Subject: robot arms for college training cells

I buy equipment for our region's technical colleges. We are preparing a tender for a six-axis industrial robot arm for trainees' assembly cells, 200 a year.

The arm must carry 3 kg at the tool flange, reach 710 mm from its waist axis to that flange, and repeat within ±0.1 mm. The waist, shoulder and elbow must manage 180°/s and the wrist joints 250°/s. The waist turns half a turn each way, and the tool must turn without end for screwdriving. Please include a gripper for 38 mm pucks of up to 100 g.

It stands on a slotted table, on four M6 screws at 230 x 206 mm. It may take 350 x 260 mm of the table, including its connector but not our plug. With gripper and mounting it may weigh 65 kg, for our hoist. The tool face is ISO 9409-1-50-4-M6.

Our cell controller supplies 77 V DC at 10 A, 12 V at 3 A, two 24 V lines of 1 A each, 5 V standby and earth. It sends moves over two optical fibres and has no motor amplifiers. A stop cuts 77 V and 24 V. Air comes at 6 bar through 6 mm hose.

Trainees make mistakes. After a stop the arm must stay up, and a supervisor must be able to push it off somebody with motor power off. Running into the end of travel may damage only something that we can renew. Our technicians must be able to change a shoulder or elbow motor with the arm held up and without opening the gearing. The rooms are dry, with fine swarf and dust.

We know you as a small machine builder with a few fitters and capacity for no more than two mould tools. Tell us plainly where you fall short.

---

**What full stretch asks of each joint**

The links are 100 mm from waist to shoulder, then 265, 270 and 75 mm, which add up to 710 mm. At full stretch the 3 kg payload asks:

- Shoulder (A2): 3 x 9.81 x 0.610 = 18 N m
- Elbow (A3): 3 x 9.81 x 0.345 = 10 N m
- Wrist pitch (A5): 3 x 9.81 x 0.075 = 2.2 N m

The arm's own weight matters more. With arm, gripper and payload I estimate 72 N m at A2 and 23 N m at A3, still to be tested. Two drive sizes cover all six axes.

The supply gives 77 x 10 + 12 x 3 + 24 x 2 = 854 W. The motors are rated at 3 x 550 + 3 x 150 = 2,100 W, so the controller must plan moves in which they don't all draw full power together.

**Gearing that holds 0.1 mm, and where the motors go**

| Choice | Alternative | Why it loses |
|---|---|---|
| Strain-wave reducers | Planetary, 3 arcmin backlash | 710 mm x 0.00087 rad = 0.62 mm at the flange |
| A2 and A3 motors beside the joint, on a 1:1 chain | Motor on the reducer's shaft | That shaft carries the wave generator, so changing the motor opens the gearing |
| A5 reducer at the fork's root, chain to the wrist | Reducer in the prong tip | Drive and hub are 95.5 mm long; slot face to cover is 57 mm |
| Harness through hollow joints | Harness outside | Loops would stand in the trainees' way |
| Large amplifier in the shoulder | In the column | The board is 148 mm long; the column is 144 mm across inside, and less than 132 mm high below the drive's flange |

**Torque and speed from two drive sizes**

| | A1, A2, A3 | A4, A5, A6 |
|---|---|---|
| Motor | 1.3 N m, 4,000 rpm | 0.3 N m, 5,000 rpm |
| Reducer | size 25 | size 17 |
| Effective ratio | 101 | 81; 80 at A6 |
| Rated output | 74.5 N m | 16.6 N m |
| Joint speed | 240, 210, 240°/s | 375, 300, 375°/s |

An oil-bath chain takes up to 0.3 N m, so A2 has (1.3 - 0.3) x 101 x 0.74 = 75 N m against the estimated 72. That margin is thin, and accelerating the stretched arm upward takes more than the rated torque. The root-mean-square torque over a work cycle has to be worked out; above 74.5 N m, A2 needs a stronger motor. At 240°/s the motor runs at 40 x 101 = 4,040 rpm, just over its rating; at the required 180°/s it runs at 3,030 rpm.

The outputs of A1 to A4 turn on their reducers' crossed roller bearings. The wrist pitches on two ball bearings, and the tool flange has a crossed roller bearing of its own. Six M6 screws on a 56 mm circle join a large hub to its link. At the reducer's 157 N m peak each carries 157 / 0.028 / 6 = 935 N by friction, which needs 6.2 kN of preload at a coefficient of 0.15; a class 8.8 screw gives about 9 kN.

**Chains before and after the gearing**

Chains 2 and 3 run before the reducer. A play of 0.1 mm on their 24.3 mm pitch radius, divided by 101 and carried out 610 mm, is 0.025 mm. They run at up to 10.3 m/s, so each has a closed case with oil, shaft seals and a sight plug. Open drain rings keep anything that the seals weep away from brake and encoder.

Chain 5 runs after the reducer, where the same 0.1 mm would be 0.34 mm at the flange. It is a triplex chain, and a spring-driven wedge spreads two pivoted shoes so that both strands stay tight. The rated 16.6 N m on a 22.3 mm radius shifts 372 N from one strand to the other, about equal to the 370 N that I estimate remains in a worn chain. At the permitted 22 N m peak a worn chain can go slack on one side. Before release, A5 needs a stiffer wedge spring, or a peak cut to 2 x 370 x 0.0223 = 16.5 N m.

**Stopping, holding and hitting the ends**

Spring-applied brakes act on A1, A2, A3 and A5. Those of A2 and A3 sit on the reducer's input shaft, so the arm is held even with the chain off: 2 x 101 = 202 N m. Three buttons release brakes 1 to 3, using 24 V. A stop cuts that, and the tender names no way to restore it, so every brake needs a button that feeds it 24 V made from the 12 V supply, only while held and with a guarded supervisor's switch on, lest a bumped or stuck button drop the arm. The circuit and the places of the buttons for A4 to A6 have to be worked out. So has the load: all six brakes would draw 3 x 6 + 3 x 4 = 30 W of the 36 W that also feed the logic. Motors 2 and 3 must have their windings shorted during release, so that the arm sinks slowly; how slowly, and how much harder this makes the push, has to be tested.

A4 and A6 have no brake, since each would lengthen its drive by 12 mm. Shorted windings only slow them. Both need the small brake of A5, which holds 0.5 x 80 = 40 N m; room for it and its wires in elbow and wrist has to be worked out. At 125 g each, the two add 0.125 x 9.81 x (0.24 + 0.515) = 0.9 N m at A2.

A fixed stop can't allow a full turn of travel, so A1 and A4 use trailing stops. At A1 a loose dog gives way until it meets a buffer with the waist at 183°; in a crash the buffer yields further. A2 and A3 have a buffered lug on the hub and dowelled blocks on the link, with contact 1° beyond the working range. At A5 a pin in the trunnion meets rubber rings on two dowels. All buffers can be replaced.

**A harness that winds up**

The harness passes through the hollow shafts of A1 to A4 and lies in a loose coil at each: 1,140, 450, 590 and 840 mm. Slit rubber bushes grip it, and tubes bonded into the output hubs keep it off the spinning shafts. An air hose runs inside it to a valve in the fork. There are no plugs at the joints, so changing the harness means rethreading it. It bends tightly where it enters the waist tube, as do motor 6's wires beside the right trunnion; both bends have to be checked against the makers' limits before release, and need a look at each service.

**Pieces for 200 arms a year**

| Pieces | Material | Process and what it asks |
|---|---|---|
| Ten housings, links and covers | aluminium A356 | sand cast; drafted walls, 3 mm stock on machined faces |
| Two fork covers | ABS | injection moulded, 3 mm walls; these use both mould tools |
| Motor housings, wrist shells | aluminium 6061-T6 | turned; seats on common axes |
| Chain cases and lids | aluminium 6061-T6 | milled from plate |
| Shafts | 42CrMo4 | turned, ground; seal tracks hardened |
| Hubs, sprockets, trunnions | steel C45 | turned, milled |
| Heat plate, board tray | aluminium 5052-H32 | laser cut, tapped |
| Arm tensioner wedges; blades | acetal; PA6 | milled |
| Stop buffers, A1 to A4 | TPU | milled |
| Gaskets; slit bushes and elbow plugs | foam; NBR | laser cut |

Reducers, motors, brakes, encoders, bearings, seals, chains, valve and the gripper without its fingers are bought.

**Building it, and getting a motor out**

Drives are built on the bench. The deck with drive 1 goes onto the column, then the shoulder housing, the side plate with drive 2, the upper arm with drive 3, the elbow with drive 4, and the forearm, built on the bench but for its boards and right cover. The harness is threaded joint by joint as the arm grows. The forearm's four screws go in from behind, through 9 mm holes in the elbow housing. Rubber plugs then close these holes, as swarf could get through them to motor 4. Boards, covers, table plate and gripper follow.

To change motor 2, the shoulder cover and heat plate come off. Once the oil is out, lid, chain, sprockets and case are drawn back along the harness, and four screws free the motor, whose flange is then eased sideways past two of the housing's ribs. The reducer stays shut and the brake stays on. At A3 the arm cover and cable bridge come off first.

**Check against the tender**

| Target | Verdict |
|---|---|
| 3 kg | To be tested; about 72 of 74.5 N m at A2, and 73 with the brakes that A4 and A6 need |
| 710 mm reach | Met: 710 mm |
| ±0.1 mm | To be tested |
| 180 and 250°/s | Met: slowest joints 210 and 300°/s |
| Waist half a turn each way | Met: stop begins at 183° |
| Endless tool turn | Met bare; with the gripper's hoses on, half a turn each way |
| 38 mm puck, 100 g | To be tested in motion; 0.5 N m / 0.068 m = 7 N a finger against 1 N of weight |
| Table screws and space | Met: M6 at 230 x 206 mm; 297 x 228 mm |
| 65 kg | Met: 55.7 kg with plate and gripper |
| Tool face, air | Met: four M6 on a 50 mm circle; inlet for 6 mm hose |
| Supply | Missed as drawn: the two 24 V lines are joined and must be parted, with brakes 1 to 3 on one (18 / 24 = 0.75 A) and the rest on the other; whether the controller can plan moves within 10 A has to be asked of the buyer |
| Stays up after a stop | Missed in part: A4 and A6 can turn under an off-centre load |
| Can be pushed clear | Missed as drawn: buttons free A1 to A3 only while the controller gives 24 V, which a stop cuts; the push needed through 101:1 gearing is unknown, a released arm may sink, and A5 has no button |
| Only renewable damage at end stops | To be tested at full speed, once the blow on hub screws, dowels and gearing has been worked out |
| Motor change | Met by layout |
| Swarf and dust | Missed as drawn: elbow and fork covers have no gaskets, and need wider seams with foam cord to keep swarf off motor 4 and the 77 V wrist amplifier; the seams' width and the cord's way round the A3 hub and the fork's root have to be worked out; the other seals are to be tested |
| Two mould tools | Met: one for each fork cover |
| 200 a year with a few fitters | To be tested; the processes suit the number, but fitting time is not yet known |

**Open points**

The model below still lacks:

- Brake release after a stop, and brakes on A4 and A6: it can't be released for building without them
- A stiffer wedge spring or a lower peak torque at A5: one of them is needed before release
- Separate 24 V lines: they hold up the wiring
- Cover seals: they hold up only the mould tools and the elbow covers' patterns

design.py (build123d, millimetres) builds the pieces and their assembly, and ends with product, the parts list, where each made piece names the folder of its shop programs. Its other words: bodies: what moves as one, the first standing still; joins: how the copies of a body hold; joints: a tree, each at 0 in the pose drawn; stops: copies that meet at the end of a range; couples: gears, screws, belts and cables; followers: pushed along until they touch; cables: drawn only; order: each copy with the way it comes from, and how far; show: about six seconds of the product at work; stands: false if it is held, hung or bolted down; mounted: what a wall, door or bench holds; pushed: stays until it is moved on; part_of: the larger machine; yearly: how many are made in a year; spec: the ratings, loads, sizes and flows of such a product; drives: what moves each axis; tools: tool points with their payload; unit: two parts of one bought reducer or screw; harnesses: wires and cables with their ends, holds and runs, cut to length. Part 1 of 6:

FILE: design.py
"""Six-axis bench arm: 3 kg payload, 710 mm reach, amplifiers on board, with an angular air gripper."""
import functools
import math
from collections import defaultdict
from dataclasses import dataclass

from build123d import *


# ---- Axes. Each link has x forward and y to the left, along A2, A3 and A5.
SHOULDER_X, SHOULDER_Z, ARM_L, FOREARM_L, WRIST_L = 100, 350, 265, 270, 75
A1, A2, A3, A4, A5, A6 = -8, 16.5, 121, 7, -2, -7
A1_RANGE, A2_RANGE, A3_RANGE, A4_RANGE, A5_RANGE = (-180, 180), (-45, 135), (-135, 135), (-180, 180), (-135, 135)

# ---- Shop sizes
STOCK, DRAFT, POCKET_DRAFT, MOULD_DRAFT = 3, 0.02, 0.03, 0.012  # machining stock on castings; draft as slopes
PRESS, SLIP, LEAD = 0.02, 0.04, 0.5  # interference and play on a diameter; lead-in chamfer
EDGE_BREAK = 0.3  # the mill breaks the cut edges that a hand meets by this much; they are drawn square
REGISTER_PLAY, BOND = 0.15, 0.03  # play of a large milled register, and of a bearing ring in retaining compound
GASKET_T, GASKET_GAP, WASHER, NUT = 1.5, 1, (4.3, 9, 0.8), (7, 3.2)  # shim rings in the foam's screw holes stop its squeeze at a third
PITCH = {2: 0.4, 2.5: 0.45, 3: 0.5, 4: 0.7, 5: 0.8, 6: 1, 10: 1.5}
CLEAR = {2: 2.4, 2.5: 2.9, 3: 3.4, 4: 4.5, 5: 5.5, 6: 6.6, 10: 11}
HEAD_ROOM = {3: 6, 4: 7.5, 5: 9.5, 6: 11, 10: 18}
CAP_HEAD = {2: (3.8, 1.5), 2.5: (4.5, 2), 3: (5.5, 2.5), 4: (7, 3), 5: (8.5, 4), 6: (10, 5), 10: (16, 8)}  # ISO 4762: head, key
SHIM, LOCK_WASHER, LOCK_T = {3: 6, 4: 8}, {2.5: 5.5, 3: 6, 4: 8}, 0.5  # DIN 988 and DIN 6798
ZERO_DOT = (2.2, 1)  # each axis but A4 is at zero where two dots line up; its encoder gives the rest
DOWEL_SLOT_W, DOWEL_SLOT_PLAY = 6.02, 0.6  # of the slot for the second 6 mm dowel of a pair; play along a dowel's slot
SUNK_HEAD = {3: (6.72, 2), 4: (8.96, 2.5), 6: (13.44, 4)}  # ISO 10642: head, key


def polar(r, degrees):
    return r * math.cos(math.radians(degrees)), r * math.sin(math.radians(degrees))


def ring(pcd, count, start=0):
    return [polar(pcd / 2, start + 360 * k / count) for k in range(count)]


def both(*points):
    """The points and their mirror images across the first axis."""
    return [(u, way * v) for u, v in points for way in ((1, -1) if v else (1,))]


def fore_and_aft(*points):
    return [(way * u, v) for u, v in points for way in (1, -1)]


def square(u, v):
    return both((u, v), (-u, v))


def oblong(u0, u1, v0, v1, r):
    """The corner circles of a rounded rectangle."""
    return [(u1 - r, v1 - r, r), (u0 + r, v1 - r, r), (u0 + r, v0 + r, r), (u1 - r, v0 + r, r)]


# ---- The two sizes of drive. z runs toward the output, from the face by which a gear head or motor is mounted
BEARING_W, ENCODER_L, SEAT_DEPTH, SEAT_WALL, SPLINE_Z, SEAL_Z, PILOT_H, STATOR_Z, END_TURN = 7, 8, 2, 8, 1, 1.5, 1, -9, (2.5, 4)
ROTOR_Z, REAR_PILOT_H, SPLINE_SCREWS, INPUT_FLANGE_T = STATOR_Z - 3, 2, 16, 6.5


@dataclass(frozen=True)
class Size:
    name: str
    ratio: int
    flange: tuple  # reducer flange: diameter, bolt circle, screw, count
    roller: tuple  # crossed roller bearing: width, race diameter, bore
    spline: tuple  # circular spline: diameter, bolt circle, width, places on the circle
    flex: tuple  # flexspline: diameter, flange thickness, pilot
    seal: tuple  # outer diameter, width
    hub: tuple  # diameter, face, screw seat, spigot diameter, spigot height
    link: tuple  # hub to link: bolt circle, screw, count, dowel
    shaft: tuple  # bearing seat, bore, rotor seat, bearing's outer diameter
    tube: tuple  # cable tube: outside, bore
    stator: tuple  # outside, bore, length
    housing: tuple  # diameter, flange thickness, shield bolt circle, shield screw
    rear: tuple  # brake and encoder: diameter, bolt circle, screw, brake length
    screws: tuple  # lengths: reducer flange, hub, brake
    sunk: float  # depth of the screw heads in the encoder
    fit: float  # interference of the ground seats
    key: tuple  # of the wave generator: width and height, length, depth in the shaft, z of its middle
    cam_front: float  # where the wave generator's hub ends
    clip: tuple  # DIN 471 circlip in front of it: groove diameter, groove width, thickness, ring width, lug

    seat_d = property(lambda s: s.shaft[0] + s.fit)
    bearing_seat = property(lambda s: s.shaft[3] + BOND)
    rear_pilot = property(lambda s: s.shaft[3] - 1)
    brake_bore = property(lambda s: s.shaft[0] - 0.5)
    brake_flat = property(lambda s: s.brake_bore / 2 - 0.6)
    back = property(lambda s: s.roller[0] + s.flex[1])
    spline_top = property(lambda s: SPLINE_Z + s.spline[2])
    housing_end = property(lambda s: STATOR_Z - s.stator[2] - 4)
    rear_bearing = property(lambda s: s.housing_end + 3)
    shield_end = property(lambda s: s.housing_end - 6)
    brake_end = property(lambda s: s.shield_end - s.rear[3])
    motor_end = property(lambda s: s.brake_end - ENCODER_L)
    lead_z = property(lambda s: s.housing_end + 6.5)
    flange_holes = property(lambda s: ring(s.flange[1], s.flange[3]))
    spline_holes = property(lambda s: [p for k, p in enumerate(ring(s.spline[1], s.spline[3])) if s.spline[3] == SPLINE_SCREWS or k % 5])
    link_holes = property(lambda s: ring(s.link[0], s.link[2], 180 / s.link[2]))
    dowel = property(lambda s: [(s.link[0] / 2, 0)])
    shield_holes = property(lambda s: ring(s.housing[2], 4, 45))
    rear_holes = property(lambda s: ring(s.rear[1], 3, 60))


LARGE = Size("Large", 100, flange=(110, 102, 4, 12), roller=(18, 88, 66), spline=(85, 77, 10, 16), flex=(63, 3, 90), seal=(95, 5), hub=(88, 35, 18, 42, 4), link=(56, 6, 6, 5),
             shaft=(35, 22, 38, 47), tube=(20, 18), stator=(76, 50, 32), housing=(90, 8, 83, 3), rear=(72, 64, 3, 14), screws=(35, 25, 25), sunk=3, fit=0.02,
             key=(3, 10, 1.8, 5), cam_front=12, clip=(33, 1.6, 1.5, 3.9, 5.6))
SMALL = Size("Small", 80, flange=(80, 74, 3, 12), roller=(15, 63, 46), spline=(60, 54, 6.5, 20), flex=(43, 2.5, 64), seal=(68, 4), hub=(63, 21, 11.5, 20, 3), link=(27, 4, 4, 3),
             shaft=(20, 16, 23, 32), tube=(15, 13), stator=(50, 31, 18), housing=(62, 5, 56, 2.5), rear=(46, 40, 2.5, 12), screws=(30, 20, 25), sunk=0, fit=0.012,
             key=(2, 6, 1.1, 2.5), cam_front=7, clip=(19, 1.3, 1.2, 2.6, 4))
WAIST_SEAL, ROLL_SEAL, MOTOR_HOLES = (35, 47, 5), (20, 26, 4), ring(LARGE.flange[1], 4, 45)  # the seals close the grease rooms toward the hollow shafts
SCREW_SEAT, LEAD_HOLE, LEAD_SEAT, BUSH_T, BUSH_SQUEEZE, BUSH_SLIT = 68, 6, 9, 6, 1, 0.4
KEY_HUB, SHAFT_NOSE, TUBE_GRIP, TUBE_FLARE = 3, 3, 3, 3  # wall of a wave generator's hub; shaft beyond it; a tube bush's seat and mouth radius
INPUT_FLOAT = 0.5  # between the front bearing of an input shaft and the floor of its seat in the hub
ROLL_BORE = 17  # of the roll shaft, through its motor

# ---- Hard stops of A2 and A3: a buffered lug on the hub, blocks on the link
STOP_R, STOP_ARC, STOP_STEP, STOP_SEAT, ELBOW_STOP_H, ELBOW_STOPS = (45, 59), 28, 15, 5, 8, (180,)
STOP_HOLES = both(polar(LARGE.flange[1] / 2, STOP_STEP))
SHOULDER_STOP_H, SHOULDER_STOPS, STOP_DOWELS, STOP_DOWEL_DEPTH, STOP_DOWEL_SLIP = 16, (-90, 180), both(polar(54, 6.5)), 5.5, 5.03
LUG_R, LUG_W, LUG_H, LUG_ROOT, LUG_Z, BUFFER_ARC = 56, 10, 15, 4.5, LARGE.spline_top - 1.5, 16

# ---- Chain drives: 25H roller chain at A2 and A3, triplex 25-3 at A5
CHAIN_PITCH, ROLLER_D, CHAIN_INNER, PLATE_R, TOOTH_W = 6.35, 3.3, 3.2, 2.9, 2.8
ARM_CHAIN_W, WRIST_CHAIN_W, WRIST_ROWS = 9, 20.8, (-6.4, 0, 6.4)
LARGE_TEETH, SMALL_TEETH, ROLLER_SEAT, FLANK, TOOTH_H = 24, 22, 1.7, 25, 1.6
SPAN_2, SPAN_3, SPAN_5 = 27, 24, 23  # centre distances, in pitches
DRY_END, DRAIN_GAP, DRAIN_RING, DRAIN_SLOTS, DRAIN_SLOT_W = LARGE.shield_end - ENCODER_L, 6.5, 52, (0, 60, 120), 12  # an open gap parts brake and encoder from the oil
INPUT_BRAKE_Z, NECK_DRAINS, NECK_DRAIN, SLINGER = DRY_END + LARGE.rear[3], (0, 120, 240), (4, -13), (43, 1.5)
CASE_Z, CASE_FLOOR, CASE_ROOM, LID_T, CASE_R, CASE_WALL = DRY_END - DRAIN_GAP, 6, 11, 5, 29.5, 7  # chains 2 and 3 run in oil
CASE_BULGE, CASE_CORNERS, CASE_SWELL, LID_END_ANGLE = (103, 16), (84, 122), 13, 40
FLOOR_Z, LID_Z = CASE_Z - CASE_FLOOR, CASE_Z - CASE_FLOOR - CASE_ROOM
CASE_SEAL, LID_SEAL, POST_RING, SIGHT_THREAD, BREATHER_THREAD = (32, 42, 4), (28, 38, 4), (6, 1.5, 1.1), (10, 1, 4.5), (5, 0.8, 5)
SIGHT_PLUGS, BREATHERS = {SPAN_2: (130, -19), SPAN_3: (112, 0)}, {SPAN_2: (58, 17), SPAN_3: (58, -17)}  # at the oil's level with the arm upright; above it in every pose
CHAIN_Z, SPROCKET_HUB, SPROCKET_BORE, SPROCKET_FLAT = (FLOOR_Z + LID_Z) / 2, (41, -1.6, 4.5), 30, 14.2
SPROCKET_NUT_T, SPROCKET_NUT_HOLES, NUT_Z, THREAD_END = 3.5, ring(35.5, 4, 45), CHAIN_Z + SPROCKET_HUB[1], LID_Z + 0.4
TUBE_ENDS = {name: z - TUBE_GRIP for name, z in (("Waist tube", LARGE.motor_end - LARGE.back - 1), ("Pivot tube", LID_Z - LID_T), ("Forearm tube", SMALL.motor_end - SMALL.back))}
WRIST_SPROCKET = (37.5, 19.5, 11.4, 9)  # hub diameter, thickness, plane of the middle row, seat of the screws
POST, POST_X, POST_HOLES, BRIDGE_POST_X = (12, 40), 77, both((0, 9)), 215.5


@dataclass(frozen=True)
class Tensioner:
    """A spring drives a guided wedge between two pivoted blades. Both strands bow alike, so that no slack can change sides."""
    teeth: int
    pivot: tuple  # from the gear head's axis
    pin: tuple  # diameter, length, depth
    height: float
    nose: float  # radius of the wedge
    ramp: list  # corners of a blade's inner edge and tail, with x from the pivot
    crown: float  # x of its crown
    tongue: tuple  # guides the wedge: width, height, play
    travel: float  # of the wedge, to the end of its groove
    spring: tuple  # outside, wire, coils, free length
    spring_ends: tuple

    wedge_x = property(lambda t: t.pivot[0] + t.nose)
    spring_length = property(lambda t: t.spring_ends[1] - t.spring_ends[0])
    spring_bore = property(lambda t: t.spring[0] + 0.5)


CROWN_R, PIVOT_BOSS, WEDGE_TAIL, TONGUE_CORNER = 40, 4.5, 8.5, 2.5
# Chains 2 and 3 keep 48 N or more in each strand up to 1.4 and 1.8 % of stretch, and chain 5 keeps 370 N up to 1 %.
ARM_TENSIONER = Tensioner(LARGE_TEETH, pivot=(46, 14), pin=(4, 14, 4), height=10.7, nose=14, ramp=[(34, 12, 9), (40, 14.5, 14), (68, 11.5, 3)], crown=46,
                          tongue=(6, 2, 0.1), travel=18.5, spring=(8, 1.1, 32, 76), spring_ends=(30, 69))
WRIST_TENSIONER = Tensioner(SMALL_TEETH, pivot=(40, 13.5), pin=(5, 32, 10), height=22, nose=13, ramp=[(33.5, 10.5, 10), (49, 12, 3)], crown=31,
                            tongue=(10, 13, SLIP), travel=12.5, spring=(17, 2.5, 10, 58), spring_ends=(28, 61))
SPRING_SEAT = (27.5, 47.5, 12)  # rear, front, width
BLOCK, BLOCK_WALL, BLOCK_HOLES, BLOCK_SEAT, SETTING_PIN = (25.5, 81, 36, 13.5), (34.5, 22, 35.8), both((50, 12), (75, 12)), 7, (3.2, 7)
GUARD, GUARD_HOLES = (-27, 78, 54, 2), both((30, 14.5))

# ---- Table plate and base
TABLE, TABLE_CORNER, TABLE_HOLES, TABLE_SCREW_L = (250, 228, 15), 6, square(115, 103), 25
FOOT_HOLES, FOOT_R, FOOT_H, FOOT_SEAT = square(82, 82), 18, 33, 22
FOOT_DOWELS, FOOT_DOWEL_DEPTH = [(60, 88), (-60, -88)], 12
COLUMN_R, COLUMN_STEP, CORE_R, COLUMN_TOP, COLUMN_ROOM = 90, 83, 85.5, 165, 72
BOX_X, BOX_W, BOX_H, BOX_ROOM = -126, 62, 75, (-112, 46, 64)
BOTTOM_T, BOTTOM_DEPTH, BOTTOM_R, BOTTOM_TAIL = 4, 5.5, 86, (-122, 58.5, 11)
BOTTOM_HOLES = both(polar(79, 25), polar(79, 75), polar(79, 125), (-106, 52))
PANEL, PANEL_Z, PANEL_HOLES, WINDOW = (116, 66, 5), 38, square(52, 24), (88, 54, 6.5)
SOCKET, SOCKET_FLANGE, SOCKET_HOLES, SOCKET_CUT = (93, 43, 29), 5, square(41.5, 16), (66, 35)  # size 10 B bulkhead housing
EARTH_Z, AIR_Z = 20, 101
EARTH_STUDS, EARTH_PAD, EARTH_PAD_Z = both((-90, 20)), 12, 60
SLEEVE_T, DECK_LIP, DECK_TOP, DECK_R, DECK_SPIGOT, DECK_HOLES = 3, 174, 180, 93, 142, ring(155, 8, 22.5)
SLEEVE_SCREWS, SLEEVE_SCREW_Z, SLEEVE_SCREW_DEPTH, DECK_BAND, DECK_REGISTER = (90, 180), 169.5, 6.5, COLUMN_R - SLEEVE_T - 0.05, 7
V_RING, DECK_RIM = (172, 180), (167, 184)  # rim: bore, top
DOG_R, DOG_W, DOG_H, DOG_ARC, DOG_DEPTH, DOG_SWING, DOG_RING = 61, 12, 20.5, 7.5, 15, 22, (141, 100, 3)
DOG_PLAY, DOG_GROOVE_ARC, DOG_BUFFER_H, DOG_PIN, DOG_PIN_DEPTH = 0.8, 95, 8, (12, 24), 18.5
WINDOW_DEPTH, TRAY_Z, TRAY_T, TRAY_NOSE, TRAY_SCREWS = 18, 12, 6, (43, 24), (-25, 25)
PANEL_TRAY_HOLES = [(u, TRAY_Z + TRAY_T / 2 - PANEL_Z) for u in TRAY_SCREWS]
FIBRE_BOARD, FIBRE_X, CELLS_X, CELL_PITCH, CELL_HOLES, CELL, CELL_BAY = (72, 80), -52, 14, 15.5, both((0, 20)), (14.3, 50.3), 14.6
LOOP_R, LOOP_T, LOOP_RIM, LOOP_DISH, LOOP_POST_L, LOOP_POSTS = 68, 2.5, (2, 9), (27, 50, 17), 50, both((57, 0), (-12, 56))  # dish: radii of floor and brink, depth
LOOP_TIE, LOOP_NOTCH = (125, 58), (65, 52, 40)  # angle and radius; the notch's width

# ---- Shoulder
SLANT, SHOULDER_RIGHT, SHOULDER_LEFT, SHOULDER_WALL, SHOULDER_FLOOR = 15, -72, 62, 14, 226
BARREL_R, COLLAR_R, COLLAR_Z, COLLAR_TOP, STEP_X = 80, 96, 186, 214.5, -70
SHOULDER_SIDE = [(SHOULDER_X, SHOULDER_Z, BARREL_R), (-92, 319, 60), (-110, 202, 15), (STEP_X - 5, 192, 5), (STEP_X + 5, 211, -5), (101, 228, 12)]
SHOULDER_ROOM = [(SHOULDER_X, SHOULDER_Z, BARREL_R - SHOULDER_WALL), (-92, 319, 60 - SHOULDER_WALL), (-107, 241, 14), (91, 241, 14)]
SHOULDER_JOINT = [(-200, 160, 11), (STEP_X - 9.5, 160, 11), (STEP_X + 4.5, COLLAR_TOP - 3, -3), (220, COLLAR_TOP + 11, 11), (220, 470, 11), (-200, 470, 11)]  # where the sides are faced
COVER_FACE, BULGE_R, BULGE_FACE, BULGE_FLAT, BULGE_WALL = -78, 70, -134, 46, 5
COVER_HOLES = [(-99, 373), (69, 418), (171, 370), (123, 251), (85, 222), (-50, 222), (-85, 193), (-121, 208), (-145, 312)]
SIDE_FACE, SIDE_RIB, SIDE_RING, STOP_ROOM, SIDE_PLUG_DEPTH = 72, 82, 96, 62, 7
SIDE_HOLES = [(-99, 372), (-40, 388), (25, 405), (126, 258), (92, 223), (40, 222), (-45, 222), (-112, 202), (-143, 312)]
SIDE_DEEP_HOLES, SIDE_DOWELS = [(112, 421), (172, 356)], [(-8, 396), (-92, 205)]
LAMP_X, LAMP, LAMP_THREAD, LAMP_STEM = 98, (30, 15), 20, 16
EYE_AT, EYE_SLOPE, EYE_FACE = (127.5, 30, 248), 56.5, 38  # seat for the eye that lashes the arm down in its crate
HOIST_AT, HOIST_FACE = (65, 35, 420.5), 26  # seat for the lifting eye, over the centre of mass
BUTTONS, BUTTON_Y, BUTTON_SEAT, BUTTON_D = (35, 61, 87), -104, 67, 12
LABEL, LABEL_AT = (85, 21, 0.5), (-50, -94.5)
HEAT_T, HEAT_R, HEAT_HOLES, HEAT_BUSH = 5, 63, [(-20, 57), (-160, 57), (57, 0), (-228, 0)], (-130, -22)
HEAT_RIB = [(0, 0, 6), (4.5, -12, -5), (13, -14, 3), (13, 14, 3), (4.5, 12, -5)]
HEAT_TIE_U, HEAT_STUDS, HEAT_WINDOW, LUG_T = -62, [(-135, 30), (-124, 30)], (-130, -45, 14), 0.8  # the window looks onto the sight plug of chain 2
RESISTOR, RESISTOR_FOOT, RESISTOR_HOLES, RESISTOR_AT, RESISTOR_LEAD = (50, 14, 15), (29, 2.5), [(20, 10.7), (-20, -10.7)], (-135, 8), (-185, 53)
WAIST_BOARD, WAIST_BOARD_U, POWER_BOARD, POWER_BOARD_U = (148, 96), -42, (64, 90), -175
BOARD_T, BOARD_EDGE, SPACER_L = 1.6, 4, 8

# ---- Upper arm
ARM_SIDE, ARM_ROOM = [(0, 0, 79), (0, ARM_L, 59)], [(0, 0, 70), (0, ARM_L, 53)]
ARM_INNER, ARM_FLOOR, ARM_RIM, ARM_OUTER = 99, 110, 176, 182
ARM_DOME, ARM_DOME_INSET, ARM_DOME_LEAN, ARM_DOME_EDGE, ARM_COVER_WALL = 226, 10, 4, 24, 4
ARM_MARK_Y, ARM_MARKS = 143, (175, 185)
ARM_HOLES = fore_and_aft((52, -52), (71, 40), (65.5, 115), (59, 200))
ARM_PANEL_T, ARM_PANEL_Z, ARM_PANEL_HOLES = 2, (44, 200), fore_and_aft((70, 54), (64, 131), (59.5, 192))
ARM_RECESS = oblong(-92, 92, ARM_PANEL_Z[0] - 0.4, ARM_PANEL_Z[1] + 0.4, 11)
BRIDGE_W, BRIDGE_T, BRIDGE_TIES, BRIDGE_STUD, BRIDGE_SPACER = 52, 2, (130, 228), (200, 12), (3.2, 6, 4)
BRIDGE_Z = LID_Z - LID_T - BRIDGE_SPACER[2]

# ---- Elbow and fork, which share one taper
TAIL_X, TAIL_R, TIP_R = -70, 60, 42
FOREARM_SIDE = [(TAIL_X, 0, TAIL_R), (FOREARM_L, 0, TIP_R)]
ELBOW_FRONT, ELBOW_REAR, ELBOW_TOP_W, ELBOW_W, BAND, SHELL = 44, -48, 68, 80, 25, 3
ELBOW_BOX, ELBOW_ROOM, ELBOW_PAD, ELBOW_WALL, ELBOW_WINDOW = (-70, 75, 50, 24), (-59, 60, 44, 13), 48, 10, (68, 17)  # right, left, half height, corner
ELBOW_SCREWS, TAIL_SCREWS, ELBOW_SEAM, ELBOW_SHELL = both((6, 53)), both((-78, 32)), 0.2, 3.5
TAIL_T, TAIL_H, TAIL_W, TAIL_END, TAIL_HOLES, TAIL_BUSH, TAIL_WEB, TAIL_BORE = 3, 52, 42, -86, square(65, 20), 43, (142, 56, 5), 44
TAIL_STUD = (22, -28)
ELBOW_TAB = (10, 1.5)  # faces the zero plate: width, reach into the gap
ROLL_FLANGE_T, ROLL_CORNER, ROLL_HOLES, ROLL_ACCESS = 10, 7, square(33, 33), 9
ROLL_RING, ROLL_TAB, ROLL_PIN, ROLL_DOWEL = (63.3, 78, 2.5), (49, 12), [(-45, 0)], [polar(37.5, 150)]  # trailing stop of A4
ROLL_TRACK, ROLL_TRACK_ARC, ROLL_DOG, ROLL_DOG_ARC, ROLL_SWING, ROLL_BUFFER_H = (35, 6.8, 8.5), 95, (6, 8.3), 5, 13, 6  # radius, width, depth; width, height
FORK_ROOT, FORK_KNEE, FORK_TOP_W, FORK_W, SLOT_W, PRONG_W, PRONG_INSET = 47, 80, 81, 90, 33, 43, 3.4
DRIVE5_X = FOREARM_L - SPAN_5 * CHAIN_PITCH
FORK_ROOM_R, FORK_ROOM_X, FORK_ROOM_H, CROSS_HOLE, FORK_STUD = 42, 67, 33, (77, -20, 14), (58.5, 43.5)
PRONG_STUD = (231, -36.5)
FORK_HOLES = {way: both((72, 42.5), (167, 37.5), (253, z), (302, 0)) for way, z in ((-1, 33), (1, 34.5))}  # on the left they clear a worn chain
FORK_HEADS, FORK_SEAM = 78, SLOT_W + 0.3
SHUT_OFF = 0.07  # slope of the edges of a cover's window, where the mould's halves meet
FORK_BOSS, FORK_RIB = (7.5, 9.5), (1.3, 2.2)  # at the foot and at the top
BLISTER_X, BLISTER_R, BLISTER_TILT, BLISTER_WALL, PORT_D, PORT_PITCH, PORT_GAP = 217, 15, 20, 3.5, 16, 1.5, 9
PORT_NUT, PORT_L, BARB = (19, 2.8), 8.5, (2.3, 1.4)  # the barbs take 3 x 2 hose
PRONG_RECESS = (58, 1.5)
MARK, MARK_X, MARK_Z, MARK_HOLES = (7, 30, 1.5), 51, 53, both((0, 10))
MARK_SEAT = oblong(FORK_ROOT - 10, MARK_X + MARK[0] / 2 + 1, -MARK[1] / 2 - 2, MARK[1] / 2 + 2, 3.5)
PITCH_STOPS, PITCH_BUFFER, PITCH_PIN, PITCH_PIN_Y, PITCH_PIN_R = both(polar(30, 22)), 12, (8, 20), 49, 11  # stop of A5
WRIST_BOARD = [(u, -way * v) for way in (1, -1) for u, v in [(96, 14), (82, 20), (82, 43), (140, 43), (158, 32), (202, 32)][::way]]
WRIST_BOARD_HOLES, IO_BOARD, IO_X = both((88, 39), (198, 28)), (40, 60), 225
MANIFOLD, MANIFOLD_AT, MANIFOLD_HOLES = (46, 34, 14), (73, 12), [(18.5, 12), (-18.5, -12)]
VALVE, VALVE_X, VALVE_HOLES, VALVE_PORTS, VALVE_PLUG = (30, 10, 16), 5, [(-7, 0), (17, 0)], [(5, 0), (1, 0), (9, 0)], (-6, 13)
AIR_PORTS, GALLERY_Z, GALLERY_D, PORT_DEPTH = [(-15, 0), (1, 9), (9, -9)], (3.5, 7.5, 7.5), 2.5, 4  # supply, open, close

# ---- Wrist, along A6 from the wrist centre
BODY_D, BODY_REAR, BODY_STEP, BODY_FRONT, BODY_FLATS, TRUNNION_FOOT, BODY_MARKS = 68, -20, 21, 31, (31, 30), 30, both((18, 10))
NOSE_D, NOSE_FRONT, CAP_FRONT, TAIL_CAP_END, TAIL_CAP_D = 63, 54, 68, -50, 50
TAIL_THREAD, SHIELD_Z, SHIELD_D, SHIELD_STOP, SHIELD_STUD, SHIELD_KEY_HOLE, WRIST_LEAD = 54, (-14, -5), 52.6, -12, (0, 20), (3.1, 4), (2, 0)
MOTOR6_Z, SPLINE6_PILOT, TOOL_BEARING, TOOL_BEARING_Z, TOOL_SEAL, NOSE_PILOT = 29, (48, 1.5), (25, 41, 8), 55, (38, 45, 3), 47
FLEX6_HOLES, FLEX6_BOSS, FLEX6_HEADS, SHIELD_LEAD, GREASE_PLUGS, GREASE_Z, GREASE_DEPTH = ring(17, 6), (29, 7), 64.8, (20.5, 0), range(0, 360, 60), 60, 5
SPLINE6_HOLES, FLEX6_BORE, FLEX6_DOWELS, TOOL_NIP, SHIELD_KEY = ring(SMALL.spline[1], 12, 15), 10, both((0, 9.7)), 0.03, (315, -8.5, 12)  # key: angle, z, length
JOURNAL_END, FLANGE_SLOT = TOOL_BEARING_Z + 0.2, (3.05, 4)  # of the tool flange; width and depth for its dowels
FLANGE_D, FLANGE_T, FLANGE_BORE, FLANGE_HOLES, FLANGE_DOWEL = 63, 6, 31.5, ring(50, 4, 45), [(0, 25)]  # ISO 9409-1-50-4-M6
TRUNNION_BORE, TRUNNION_DOWEL, IDLE_FACE, DUST_DISC = 14, [(0, SMALL.link[0] / 2)], 50, (52, 1.5)

# ---- Gripper
ADAPTER_D, ADAPTER_T, ADAPTER_SEAT, GRIPPER, GRIPPER_CAP, GRIPPER_HOLES = 62, 16, 6, (44, 20, 39), (45, 22, 23), [(9, 0), (-9, 0)]
JAW_AT, JAW, JAW_OPEN, JAW_SWING, JAW_HOLES = (9, 138), (6, 10, 40), 9, 10, (23, 33)
FINGER, FINGER_MITRE = (8, 18, 18, 78), 12  # thickness, width, root, tip
FINGER_PAD, FINGER_VEE = (56, 6), (68, 12, 120)  # pad's heel and slope, parallel on a puck of 38; vee's middle, width and angle
GRIPPER_PORTS = (98, 106)
SERVICE_LOOP, SERVICE_RADII = (252, 100, -28), (26, 31)  # of the gripper's hoses, beside the left prong

# ---- Plugs on the boards: u, v and turn
PLUGS = {
    "Fibre board": {"J1": (-20, 4, 90), "J2": (0, 22, 0), "J3": (18, 22, 0), "J4": (20, -34, 0), "J5": (-20, 22, 90), "J6": (10, 33, 0)},
    "Power conditioner": {"J1": (14, -24, 90), "J2": (14, -3, 90), "J3": (18, 26, 90), "J4": (2, -14, 90), "J5": (12, -39, 0), "J6": (14, 40, 0), "J7": (-13, 39, 0)},
    "Waist amplifier": {"J1": (-62, 26, 90), "J2": (-58, 41, 0), "J3": (-67, -7, 90), "J4": (-66, -34, 0), "J5": (-67, 8, 90), "J6": (-67, -21, 90),
                        **{f"J{k}{n}": (44 * k - 82, v, 0) for k in (1, 2, 3) for n, v in ((1, -14), (2, -29))}},
    "Wrist amplifier": {"J1": (107, 20, 90), "J2": (107, 9, 90), "J3": (103, 30, 0), "J4": (192, 17, 0), "J41": (126, 8, 0), "J42": (142, 6, 0), "J51": (126, -8, 180),
                        "J52": (110, -5.5, 90), "J61": (178, -7, 180), "J62": (178, 6, 0)},
    "Tool board": {"J1": (0, 25.5, 0), "J2": (-8, -15, 0), "J3": (0, -25, 0)},
}
LIGHT_PORTS, TOOL_BOARD_TIE = [(22, -8), (22, -22)], both((-10, 4))

# ---- Seats of the gear heads, each in its fixed link, and the same place in the link that it turns
SEAT1 = Plane((0, 0, 161))
SEAT2 = Plane((SHOULDER_X, SHOULDER_LEFT + SEAT_DEPTH, SHOULDER_Z), (0, 0, 1), (0, 1, 0))
OUT2 = Plane((0, SEAT2.origin.Y, 0), (0, 0, 1), (0, 1, 0))
CHAIN2 = Plane(SEAT2.origin, (-polar(1, SLANT)[0], 0, -polar(1, SLANT)[1]), (0, 1, 0))
SEAT3 = Plane((0, ARM_INNER + SEAT_WALL, ARM_L), (0, 0, -1), (0, -1, 0))
OUT3 = Plane((0, SEAT3.origin.Y, 0), (-1, 0, 0), (0, -1, 0))
SEAT4 = Plane((ELBOW_FRONT - SEAT_WALL, 0, 0), (0, 1, 0), (1, 0, 0))
SEAT5 = Plane((DRIVE5_X, PRONG_W - SEAT_WALL, 0), (1, 0, 0), (0, 1, 0))
HEAT_FACE = Plane((SHOULDER_X, SHOULDER_RIGHT, SHOULDER_Z), -CHAIN2.x_dir, (0, -1, 0))
REAR_FACE = Plane((BOX_X, 0, PANEL_Z), (0, -1, 0), (-1, 0, 0))
HOIST_SEAT = Plane(HOIST_AT)
RESISTOR_SEAT = Plane((*RESISTOR_AT, 0), (1, 0, 0), (0, 0, -1))
ROLL_WINDOWS = SEAT4.rotated((A4, 0, 0))
LAMP_SEAT = Plane((LAMP_X, 0, SHOULDER_Z + BARREL_R - 1))
EYE_SEAT = Plane(EYE_AT, (0, 1, 0), (polar(1, EYE_SLOPE)[1], 0, -polar(1, EYE_SLOPE)[0]))
SIDE_PLUG = Plane((EYE_AT[0] - 2, (SHOULDER_LEFT + SIDE_FACE) / 2, EYE_AT[2] - 3), EYE_SEAT.x_dir, EYE_SEAT.z_dir)
EARTH_SEAT = Plane((0, -FOOT_HOLES[0][1] - FOOT_R, EARTH_Z), (0, 0, 1), (0, -1, 0))
TRAY_EDGE = Plane((BOX_X - GASKET_GAP, 0, TRAY_T / 2), (0, 0, 1), (-1, 0, 0))
CELL_SEAT = Plane((CELLS_X, 0, TRAY_T), (0, -1, 0))
TENSIONER_SEAT = Plane((DRIVE5_X, PRONG_W, 0), (1, 0, 0), (0, 1, 0))
MANIFOLD_SEAT = Plane((MANIFOLD_AT[0], PRONG_W, MANIFOLD_AT[1]), (0, 0, -1), (0, 1, 0))
BUTTON_FACE = Plane(HEAT_FACE.from_local_coords((0, -BUTTON_SEAT, SHOULDER_RIGHT - BUTTON_Y)), CHAIN2.x_dir, -HEAT_FACE.y_dir)


# ======== Features ========
def level(z):
    return Plane.XY.offset(z)


def side(y):
    """The plane at y, with sketch axes x and z; it faces right."""
    return Plane.XZ.offset(-y)


def across(x):
    return Plane.YZ.offset(x)


def outline(corners, grow=0.0):
    """A face bounded by circles (u, v, radius), taken anticlockwise, and their tangents. A negative radius is a hollow corner."""
    discs = [(Vector(u, v), r + grow) for u, v, r in corners]
    normals, edges = [], []
    for (a, ra), (b, rb) in zip(discs, discs[1:] + discs[:1]):
        normals.append((b - a).normalized().rotate(Axis.Z, -math.degrees(math.acos(round((ra - rb) / (b - a).length, 12)))))
    for k, (centre, r) in enumerate(discs):
        start, end, (after, rb) = centre + normals[k - 1] * r, centre + normals[k] * r, discs[(k + 1) % len(discs)]
        edges.append(Edge.make_tangent_arc(start, normals[k - 1].rotate(Axis.Z, 90), end))
        if (after + normals[k] * rb - end).length > 1e-4:
            edges.append(Edge.make_line(end, after + normals[k] * rb))
    return Face(Wire(edges))


def dowel_slot(centre, at, width=DOWEL_SLOT_W):
    """For a dowel that only clocks a piece. It runs toward the dowel or spigot at the centre, and so leaves their distance free."""
    step = (Vector(centre) - Vector(at)).normalized() * DOWEL_SLOT_PLAY / 2
    return outline([(at[0] + way * step.X, at[1] + way * step.Y, width / 2) for way in (-1, 1)])


def centred(width, height, r):
    return oblong(-width / 2, width / 2, -height / 2, height / 2, r)


def polygon(points):
    return Face(Wire.make_polygon(points))


def layered(corners, plane, layers):
    """A body lofted through one outline at several levels: (level, growth of the outline, radius of that edge)."""
    with BuildPart() as body:
        loft([plane(at) * outline(corners, grow) for at, grow, _ in layers], ruled=True)
        for at, _, radius in layers:
            if radius:
                fillet([e for e in body.edges() if all(abs(plane(at).to_local_coords(e @ t).Z) < 1e-4 for t in (0, 0.5, 1))], radius)
    return body.part


def slab(face, plane, z0, z1, mode=Mode.ADD):
    """Extrudes a face, or several, from z0 to z1 over a plane."""
    extrude([plane.offset(z0) * f for f in face.faces()], z1 - z0, dir=plane.z_dir, mode=mode)


def face_off(plane):
    """Cuts away all that stands above the plane."""
    split(bisect_by=plane, keep=Keep.BOTTOM)


def turned(*profile, plane=Plane.XY, mode=Mode.ADD):
    """Revolves corners (radius, z) or (radius, z, chamfer) about the plane's normal."""
    points = []
    for k, corner in enumerate(profile):
        here = Vector(corner[0], 0, corner[1])
        near = [Vector(p[0], 0, p[1]) for p in (profile[k - 1], profile[(k + 1) % len(profile)])]
        points += [here + (p - here).normalized() * corner[2] for p in near] if len(corner) > 2 else [here]
    revolve(plane * polygon(points), Axis(plane.origin, plane.z_dir), mode=mode)


def rounds(plane, points, d, z0, z1, mode=Mode.ADD):
    add([Solid.make_cylinder(d / 2, abs(z1 - z0), Plane(plane.from_local_coords((*p, min(z0, z1))), plane.x_dir, plane.z_dir)) for p in points], mode=mode)


def holes(plane, points, d, z0, z1):
    rounds(plane, points, d, z0, z1, Mode.SUBTRACT)


def bore(plane, d, z0, z1):
    holes(plane, [(0, 0)], d, z0, z1)


def tapped(plane, points, d, mouth, end):
    """Blind threads, with the tap drill three pitches deeper."""
    holes(plane, points, d, mouth, end)
    holes(plane, points, d - PITCH[d], end, end + math.copysign(3 * PITCH[d], end - mouth))


def bevels(plane, points, d, width, mouth, inward):
    """45 degree mouths on holes of diameter d."""
    add([Solid.make_cone(d / 2 + width, d / 2, width, Plane(plane.from_local_coords((*p, mouth)), plane.x_dir, plane.z_dir * inward)) for p in points], mode=Mode.SUBTRACT)


def seat(plane, d, mouth, end):
    """A fitting bore with its lead-in."""
    bore(plane, d, mouth, end)
    bevels(plane, [(0, 0)], d, LEAD, mouth, math.copysign(1, end - mouth))


def countersunk(plane, points, d, mouth, end):
    holes(plane, points, CLEAR[d], mouth, end)
    bevels(plane, points, CLEAR[d], (SUNK_HEAD[d][0] - CLEAR[d]) / 2, mouth, math.copysign(1, end - mouth))


def counterbored(plane, points, d, mouth, floor, end):
    holes(plane, points, HEAD_ROOM[d], mouth, floor)
    holes(plane, points, CLEAR[d], floor, end)


def gear_seat(plane, s, height, wall=SEAT_WALL):
    """The fixed link's seat for a gear head: register, seal bore and passage for the hub."""
    bore(plane, s.flange[0], -SEAT_DEPTH, 0)
    bore(plane, s.flange[0] + 2 * LEAD, -height, -SEAT_DEPTH)
    seat(plane, s.seal[0], 0, SEAL_Z + s.seal[1])
    bore(plane, s.hub[0] + 1, 0, wall)


def hub_seat(plane, s, thickness, dowel_depth=None):
    """The moving link's seat on a hub: spigot bore, screw holes and dowel hole."""
    face = plane.offset(s.hub[1])
    seat(face, s.hub[3], 0, thickness)
    holes(face, s.link_holes, CLEAR[s.link[1]], 0, thickness)
    holes(face, s.dowel, s.link[3], 0, dowel_depth or thickness)


def land(start, end):
    return outline(oblong(start, end, -POST[1] / 2 - 2, POST[1] / 2 + 2, 11))


def motor_seat(plane, span, height):
    """The seat of a chain motor, and the land for the tensioner's post."""
    motor = plane.shift_origin(plane.from_local_coords((span * CHAIN_PITCH, 0)))
    bore(motor, LARGE.flange[0] + 2, -height, 0)
    bore(motor, LARGE.flex[2], 0, PILOT_H + LEAD)
    slab(land(40, span * CHAIN_PITCH - 40), plane, -height, 0, Mode.SUBTRACT)
    return motor


def radial(degrees, r, z):
    """The plane that looks outward from an upright cylinder."""
    return Plane((*polar(r, degrees), z), (0, 0, 1), (*polar(1, degrees), 0))


def round_about(plane, degrees, r, z):
    """The plane that looks outward from a cylinder on this plane's normal."""
    return Plane(plane.location * radial(degrees, r, z).location)


def arm_r(end, y):
    return ARM_SIDE[end][2] + DRAFT * (y - ARM_INNER + STOCK)


ZERO_DOTS = {
    "Waist deck": radial(90, DECK_R, DECK_LIP + 2.5), "Shoulder housing": radial(90, COLLAR_R, COLLAR_Z + 3),
    "Side plate": round_about(SEAT2, -120, BARREL_R - 1, SIDE_RING - SEAT2.origin.Y - 3), "Upper arm": round_about(OUT2, -120, arm_r(0, ARM_INNER + 3), LARGE.hub[1] + 3),
    "Stop block": Plane((STOP_R[0] + 3, 0, ELBOW_STOP_H)), "Large hub": radial(180, LARGE.hub[0] / 2, SEAT_WALL + ELBOW_STOP_H + 0.5),
    "Left fork cover": Plane((FOREARM_L + TIP_R, FORK_SEAM + 4, 0), (0, 1, 0), (1, 0, 0)), "Wrist nose": radial(0, NOSE_D / 2, TIP_R + 3),
    "Bearing cap": radial(90, NOSE_D / 2, GREASE_Z + 3), "Tool flange": radial(90, FLANGE_D / 2, WRIST_L - FLANGE_T / 2),
}
ARM_MARK_SEATS = [round_about(SEAT3, degrees, arm_r(1, ARM_MARK_Y), SEAT3.origin.Y - ARM_MARK_Y) for degrees in ARM_MARKS]


def zero_dot(piece):
    bore(ZERO_DOTS[piece], ZERO_DOT[0], -ZERO_DOT[1], 1)


def stop_seat(plane, degrees):
    return Plane(plane.location * Rot(0, 0, degrees) * Pos(0, 0, SEAT_WALL))


def corner_holes(board, u=0):
    return [(u + a, b) for a, b in square(board[0] / 2 - BOARD_EDGE, board[1] / 2 - BOARD_EDGE)]


def taper_r(x):
    """The radius of the circle at x that touches the forearm's taper."""
    return TIP_R + (TAIL_R - TIP_R) * (FOREARM_L - x) / (FOREARM_L - TAIL_X)


def pitch_r(teeth):
    return CHAIN_PITCH / 2 / math.sin(math.pi / teeth)


def blister(way):
    """The face of a fork cover's blister; way is 1 on the left."""
    along, out = polar(1, BLISTER_TILT)
    return Plane((BLISTER_X, way * (FORK_W + 1), 0), (0, 0, 1), (along, way * out, 0))


def trunnion_axis(way, x=0):
    return Plane((x, 0, 0), (1, 0, 0), (0, way, 0))


# ======== Base ========
def make_table_plate():
    with BuildPart() as plate:
        slab(outline(centred(*TABLE[:2], TABLE_CORNER)), Plane.XY, -TABLE[2], 0)
        holes(Plane.XY, FOOT_HOLES, 10, -TABLE[2], 0)
        holes(Plane.XY, TABLE_HOLES, CLEAR[6], -TABLE[2], 0)
        holes(Plane.XY, FOOT_DOWELS, 6, -TABLE[2], 0)
    return plate.part


def keyhole(r, tail_x, half, corner):
    """The plan of the column with the connector box behind it."""
    neck = -math.sqrt((r + corner) ** 2 - (half + corner) ** 2)
    return [(0, 0, r), (neck, half + corner, -corner), (tail_x + corner, half - corner, corner), (tail_x + corner, corner - half, corner), (neck, -half - corner, -corner)]


@functools.cache
def base_casting():
    top = COLUMN_TOP + STOCK
    with BuildPart() as casting:
        add(layered(centred(*(2 * (v + FOOT_R) for v in FOOT_HOLES[0]), FOOT_R), level, [(-STOCK, 0, 0), (FOOT_H, -DRAFT * (FOOT_H + STOCK), 2)]))
        turned((0, 0), (COLUMN_R + DRAFT * COLUMN_STEP - 0.5, 0), (COLUMN_R - 0.5, COLUMN_STEP, LEAD), (CORE_R, COLUMN_STEP), (CORE_R - DRAFT * (top - COLUMN_STEP), top), (0, top))
        fillet([e for e in casting.edges().filter_by(GeomType.CIRCLE) if e.radius > COLUMN_R and abs(e.arc_center.Z - FOOT_H) < 0.1], 3)
        fillet([e for e in casting.edges().filter_by(GeomType.CIRCLE) if abs(e.radius - CORE_R) < 0.01], 2)
        add(layered(oblong(BOX_X - 2, -40, -BOX_W, BOX_W, 5), level, [(-STOCK, DRAFT * (BOX_H + STOCK), 0), (BOX_H, 0, 4)]))
        add(layered(oblong(BOX_ROOM[0], -30, -BOX_ROOM[1], BOX_ROOM[1], 10), level, [(-STOCK, 0, 0), (BOX_ROOM[2], -POCKET_DRAFT * BOX_ROOM[2], 5)]), mode=Mode.SUBTRACT)
        turned((0, -STOCK), (COLUMN_ROOM, -STOCK), (COLUMN_ROOM - POCKET_DRAFT * top, top), (0, top), mode=Mode.SUBTRACT)
        for place in EARTH_STUDS:
            turned((0, -STOCK), (EARTH_PAD / 2, -STOCK), (EARTH_PAD / 2 + 1, 5), (0, 5), plane=Plane((*place, EARTH_PAD_Z)))
    return casting.part


def make_base():
    with BuildPart() as base:
        add(base_casting())
        for plane in (-Plane.XY, level(COLUMN_TOP), REAR_FACE):
            face_off(plane)
        slab(outline(keyhole(BOTTOM_R, *BOTTOM_TAIL)), Plane.XY, 0, BOTTOM_DEPTH, Mode.SUBTRACT)
        tapped(Plane.XY, BOTTOM_HOLES, 4, BOTTOM_DEPTH, BOTTOM_DEPTH + 10)
        holes(Plane.XY, FOOT_DOWELS[:1], 6, 0, FOOT_DOWEL_DEPTH)
        slab(dowel_slot(*FOOT_DOWELS), Plane.XY, 0, FOOT_DOWEL_DEPTH, Mode.SUBTRACT)
        counterbored(Plane.XY, FOOT_HOLES, 10, FOOT_H, FOOT_SEAT, 0)
        seat(Plane.XY, DECK_SPIGOT, COLUMN_TOP, COLUMN_TOP - DECK_REGISTER)
        tapped(Plane.XY, DECK_HOLES, 6, COLUMN_TOP, COLUMN_TOP - 14)
        slab(outline(centred(*WINDOW)), REAR_FACE, -WINDOW_DEPTH, 0, Mode.SUBTRACT)
        tapped(REAR_FACE, PANEL_HOLES, 4, 0, -10)
        holes(level(EARTH_PAD_Z), EARTH_STUDS, 2 * EARTH_PAD, -STOCK, 0)
        tapped(level(EARTH_PAD_Z), EARTH_STUDS, 4, 0, 10)
        bore(EARTH_SEAT, 15, -1, 0)
        bevels(EARTH_SEAT, [(0, 0)], 6, (SUNK_HEAD[6][0] - 6) / 2, -1, -1)
        tapped(EARTH_SEAT, [(0, 0)], 6, 0, -19)
        bore(radial(180, COLUMN_R, AIR_Z), 10, -25, 0)
    return base.part


def make_bottom_cover():
    with BuildPart() as cover:
        slab(outline(keyhole(BOTTOM_R, *BOTTOM_TAIL), -0.5), Plane.XY, 0, BOTTOM_T)
        countersunk(Plane.XY, BOTTOM_HOLES, 4, 0, BOTTOM_T)
        countersunk(Plane.XY, LOOP_POSTS, 3, 0, BOTTOM_T)
    return cover.part


def make_bottom_gasket():
    with BuildPart() as gasket:
        slab(outline(keyhole(BOTTOM_R, *BOTTOM_TAIL), -0.5), Plane.XY, 0, GASKET_T)
        slab(outline(keyhole(COLUMN_ROOM + 1, *BOX_ROOM[:2], 8)), Plane.XY, 0, GASKET_T, Mode.SUBTRACT)
        holes(Plane.XY, BOTTOM_HOLES, SHIM[4], 0, GASKET_T)
    return gasket.part


def make_connector_panel():
    with BuildPart() as panel:
        slab(outline(centred(*PANEL[:2], 4)), Plane.XY, 0, PANEL[2])
        slab(outline(centred(*SOCKET_CUT, 3)), Plane.XY, 0, PANEL[2], Mode.SUBTRACT)
        holes(Plane.XY, PANEL_HOLES, CLEAR[4], 0, PANEL[2])
        holes(Plane.XY, SOCKET_HOLES, 4, 0, PANEL[2])
        countersunk(Plane.XY, PANEL_TRAY_HOLES, 3, PANEL[2], 0)
    return panel.part

def make_board_tray():
    """Comes out with the connector panel like a drawer, and brings the fibre board and the cells with it."""
    (nose, neck), step, half = TRAY_NOSE, FIBRE_X + FIBRE_BOARD[0] / 2, FIBRE_BOARD[1] / 2
    left = [(nose - 3, neck - 3, 3), (step + 3, neck + 3, -3), (step - 3, half - 3, 3), (TRAY_EDGE.origin.X + 3, half - 3, 3)]
    with BuildPart() as tray:
        slab(outline(left + [(u, -v, r) for u, v, r in left[::-1]]), Plane.XY, 0, TRAY_T)
        holes(Plane.XY, corner_holes(FIBRE_BOARD, FIBRE_X), 3, 0, TRAY_T)
        holes(CELL_SEAT, CELL_HOLES, 3, -TRAY_T, 0)
        tapped(TRAY_EDGE, [(0, v) for v in TRAY_SCREWS], 3, 0, -8)
    return tray.part


def make_panel_gasket():
    with BuildPart() as gasket:
        slab(outline(centred(*PANEL[:2], 4)), Plane.XY, 0, GASKET_T)
        slab(outline(centred(*WINDOW)), Plane.XY, 0, GASKET_T, Mode.SUBTRACT)
        holes(Plane.XY, PANEL_HOLES, SHIM[4], 0, GASKET_T)
    return gasket.part


def make_column_sleeve():
    inner, foot = COLUMN_R - SLEEVE_T, COLUMN_STEP + 1.2
    with BuildPart() as sleeve:
        turned((inner, foot, LEAD), (COLUMN_R, foot, LEAD), (COLUMN_R, DECK_LIP, LEAD), (inner, DECK_LIP, LEAD))
        for degrees in SLEEVE_SCREWS:
            bore(radial(degrees, COLUMN_R, SLEEVE_SCREW_Z), CLEAR[3], -5, 0)
        bore(radial(180, COLUMN_R, AIR_Z), 11, -5, 0)
    return sleeve.part


def arc_track(r, start, end, width):
    with BuildSketch() as plan:
        SlotArc(Edge.make_three_point_arc(*(polar(r, degrees) for degrees in (start, (start + end) / 2, end))), width)
    return plan.face()


def dog_track(start, end, width):
    """A stretch of the stop dog's way, between two angles from the rear."""
    return arc_track(DOG_R, 180 + start, 180 + end, width)


def dog_plan(play=0):
    return dog_track(-DOG_ARC, DOG_ARC, DOG_W + play)


def dog_groove():
    return dog_track(-DOG_GROOVE_ARC, DOG_GROOVE_ARC, DOG_W + DOG_PLAY)


def make_waist_deck():
    """Carries drive 1 on top of the column."""
    s, under, band = LARGE, SEAT1.origin.Z - SEAT_DEPTH, DECK_BAND
    track, floor = DOG_RING[0] / 2 + 0.3, DECK_TOP - DOG_RING[2]
    with BuildPart() as deck:
        turned((0, under), ((DECK_SPIGOT - REGISTER_PLAY) / 2, under, LEAD), ((DECK_SPIGOT - REGISTER_PLAY) / 2, COLUMN_TOP), (band, COLUMN_TOP, LEAD), (band, DECK_LIP),
               (DECK_R, DECK_LIP, 1), (DECK_R, DECK_TOP - 1, 1), (V_RING[0] / 2, DECK_TOP - 1), (V_RING[0] / 2, DECK_RIM[1], LEAD), (DECK_RIM[0] / 2, DECK_RIM[1], LEAD),
               (DECK_RIM[0] / 2, DECK_TOP), (track, DECK_TOP, 0.3), (track, floor), (0, floor))
        gear_seat(SEAT1, s, SEAT_DEPTH + 1, DECK_TOP - SEAT1.origin.Z)
        tapped(SEAT1, s.flange_holes, s.flange[2], 0, 8)
        counterbored(Plane.XY, DECK_HOLES, 6, DECK_TOP, DECK_TOP - 7, COLUMN_TOP)
        slab(dog_groove(), Plane.XY, DECK_TOP - DOG_DEPTH, DECK_TOP, Mode.SUBTRACT)
        for degrees in SLEEVE_SCREWS:
            tapped(radial(degrees, band, SLEEVE_SCREW_Z), [(0, 0)], 3, 0, -SLEEVE_SCREW_DEPTH)
        zero_dot("Waist deck")
    return deck.part


def make_stop_ring():
    """Lets its dog trail along the deck's groove, so that the waist's hard stop lies beyond half a turn each way."""
    with BuildPart() as carrier:
        rounds(Plane.XY, [(0, 0)], DOG_RING[0], 0, DOG_RING[2])
        bore(Plane.XY, DOG_RING[1], 0, DOG_RING[2])
        slab(dog_plan(play=0.2), Plane.XY, 0, DOG_RING[2], Mode.SUBTRACT)
    return carrier.part


def make_stop_dog():
    with BuildPart() as dog:
        slab(dog_plan(), Plane.XY, 0, DOG_H)
    return dog.part


def make_waist_buffer():
    """Is pressed into an end of the deck's groove, and gives a third of its length under the dog."""
    width = DOG_W + DOG_PLAY + 0.2
    reach = 2 * math.degrees(math.asin((DOG_W + width) / 4 / DOG_R))
    with BuildPart() as buffer:
        slab(dog_track(DOG_ARC + DOG_SWING + reach, DOG_GROOVE_ARC, width), Plane.XY, 0, DOG_BUFFER_H)
    return buffer.part


def bent(points, t, width, plane):
    """A strip folded through its outer corners, which turn left, with an inside radius of one thickness."""
    way = [Vector(*p) for p in points]
    lefts = [(b - a).normalized().rotate(Axis.Z, 90) * t for a, b in zip(way, way[1:])]
    inner = [way[0] + lefts[0], *(p + a + b for p, a, b in zip(way[1:], lefts, lefts[1:])), way[-1] + lefts[-1]]
    with BuildSketch() as section:
        add(polygon(way + inner[::-1]))
        for corners, radius in ((way, 2 * t), (inner, t)):
            fillet([v for v in section.vertices() if any((Vector(v) - p).length < 1e-4 for p in corners[1:-1])], radius)
    slab(section.sketch, plane, -width / 2, width / 2)


def loop_notch():
    """Lets the fibre board's wires up."""
    degrees, r, width = LOOP_NOTCH
    return Rot(0, 0, degrees) * outline(oblong(r, LOOP_R + 8, -width / 2, width / 2, 8))


def make_loop_tray():
    """The harness lies in it in a coil, which winds and unwinds as the waist turns. The dish gives it room to bend up into the hollow shaft."""
    (tie, at), (wall, rim), (floor, brink, depth) = LOOP_TIE, LOOP_RIM, LOOP_DISH
    with BuildPart() as tray:
        turned((0, -depth), (floor, -depth), (brink, 0), (LOOP_R, 0), (LOOP_R, rim), (LOOP_R - wall, rim, LEAD), (LOOP_R - wall, LOOP_T), (brink, LOOP_T), (floor, LOOP_T - depth), (0, LOOP_T - depth))
        slab(loop_notch(), Plane.XY, 0, rim, Mode.SUBTRACT)
        holes(Plane.XY, [polar(at + k, tie) for k in (-4.5, 4.5)], CLEAR[4], 0, LOOP_T)
        countersunk(Plane.XY, LOOP_POSTS, 3, LOOP_T, 0)
    return tray.part


# ======== Shoulder ========
def slot_corners(r):
    """The oblong from A2 back to motor 2."""
    back = polar(SPAN_2 * CHAIN_PITCH, SLANT)
    return [(SHOULDER_X, SHOULDER_Z, r), (SHOULDER_X - back[0], SHOULDER_Z - back[1], r)]


def root_edges(body, y):
    """Where a bulge rises from the face at y."""
    edges = [e for e in body.edges() if all(abs((e @ t).Y - y) < 1e-4 for t in (0, 0.5, 1))]
    return min(Wire.combine(edges), key=lambda w: w.length).edges()


def on_side(u, v):
    """A place on the heat plate, as x and z of the shoulder."""
    place = HEAT_FACE.from_local_coords((u, v))
    return place.X, place.Z


@functools.cache
def shoulder_casting():
    right, left, swell = SHOULDER_RIGHT - STOCK, SHOULDER_LEFT + STOCK, -DRAFT * SHOULDER_RIGHT
    low, high, lean = COLLAR_Z - STOCK - 1, COLLAR_TOP + STOCK + 2, DRAFT * (COLLAR_R + 1)
    with BuildPart() as collar:
        slab(polygon([(0, low), (COLLAR_R + 1, low + lean), (COLLAR_R + 1, high - lean), (0, high), (-COLLAR_R - 1, high - lean), (-COLLAR_R - 1, low + lean)]), Plane.YZ, -COLLAR_R - 1, COLLAR_R + 1)
        rounds(Plane.XY, [(0, 0)], 2 * COLLAR_R, low - 1, high + 1, Mode.INTERSECT)
    with BuildPart() as casting:
        add(layered(SHOULDER_SIDE, side, [(y, swell - DRAFT * abs(y), 0) for y in (right, 0, left)]))
        add(layered(SHOULDER_ROOM, side, [(y, DRAFT * abs(y) - swell, 0) for y in (right, 0, left)]), mode=Mode.SUBTRACT)
        add(collar.part)
        for u, v in HEAT_HOLES:  # ribs that carry the heat plate
            outward = 90 if v else 0 if u > 0 else 180
            rib = [(*on_side(u + p.X, v + p.Y), r) for a, b, r in HEAT_RIB for p in [Vector(a, b).rotate(Axis.Z, outward)]]
            add(layered(rib, side, [(right, 0, 0), (0, -DRAFT * right, 0)]))
    return casting.part
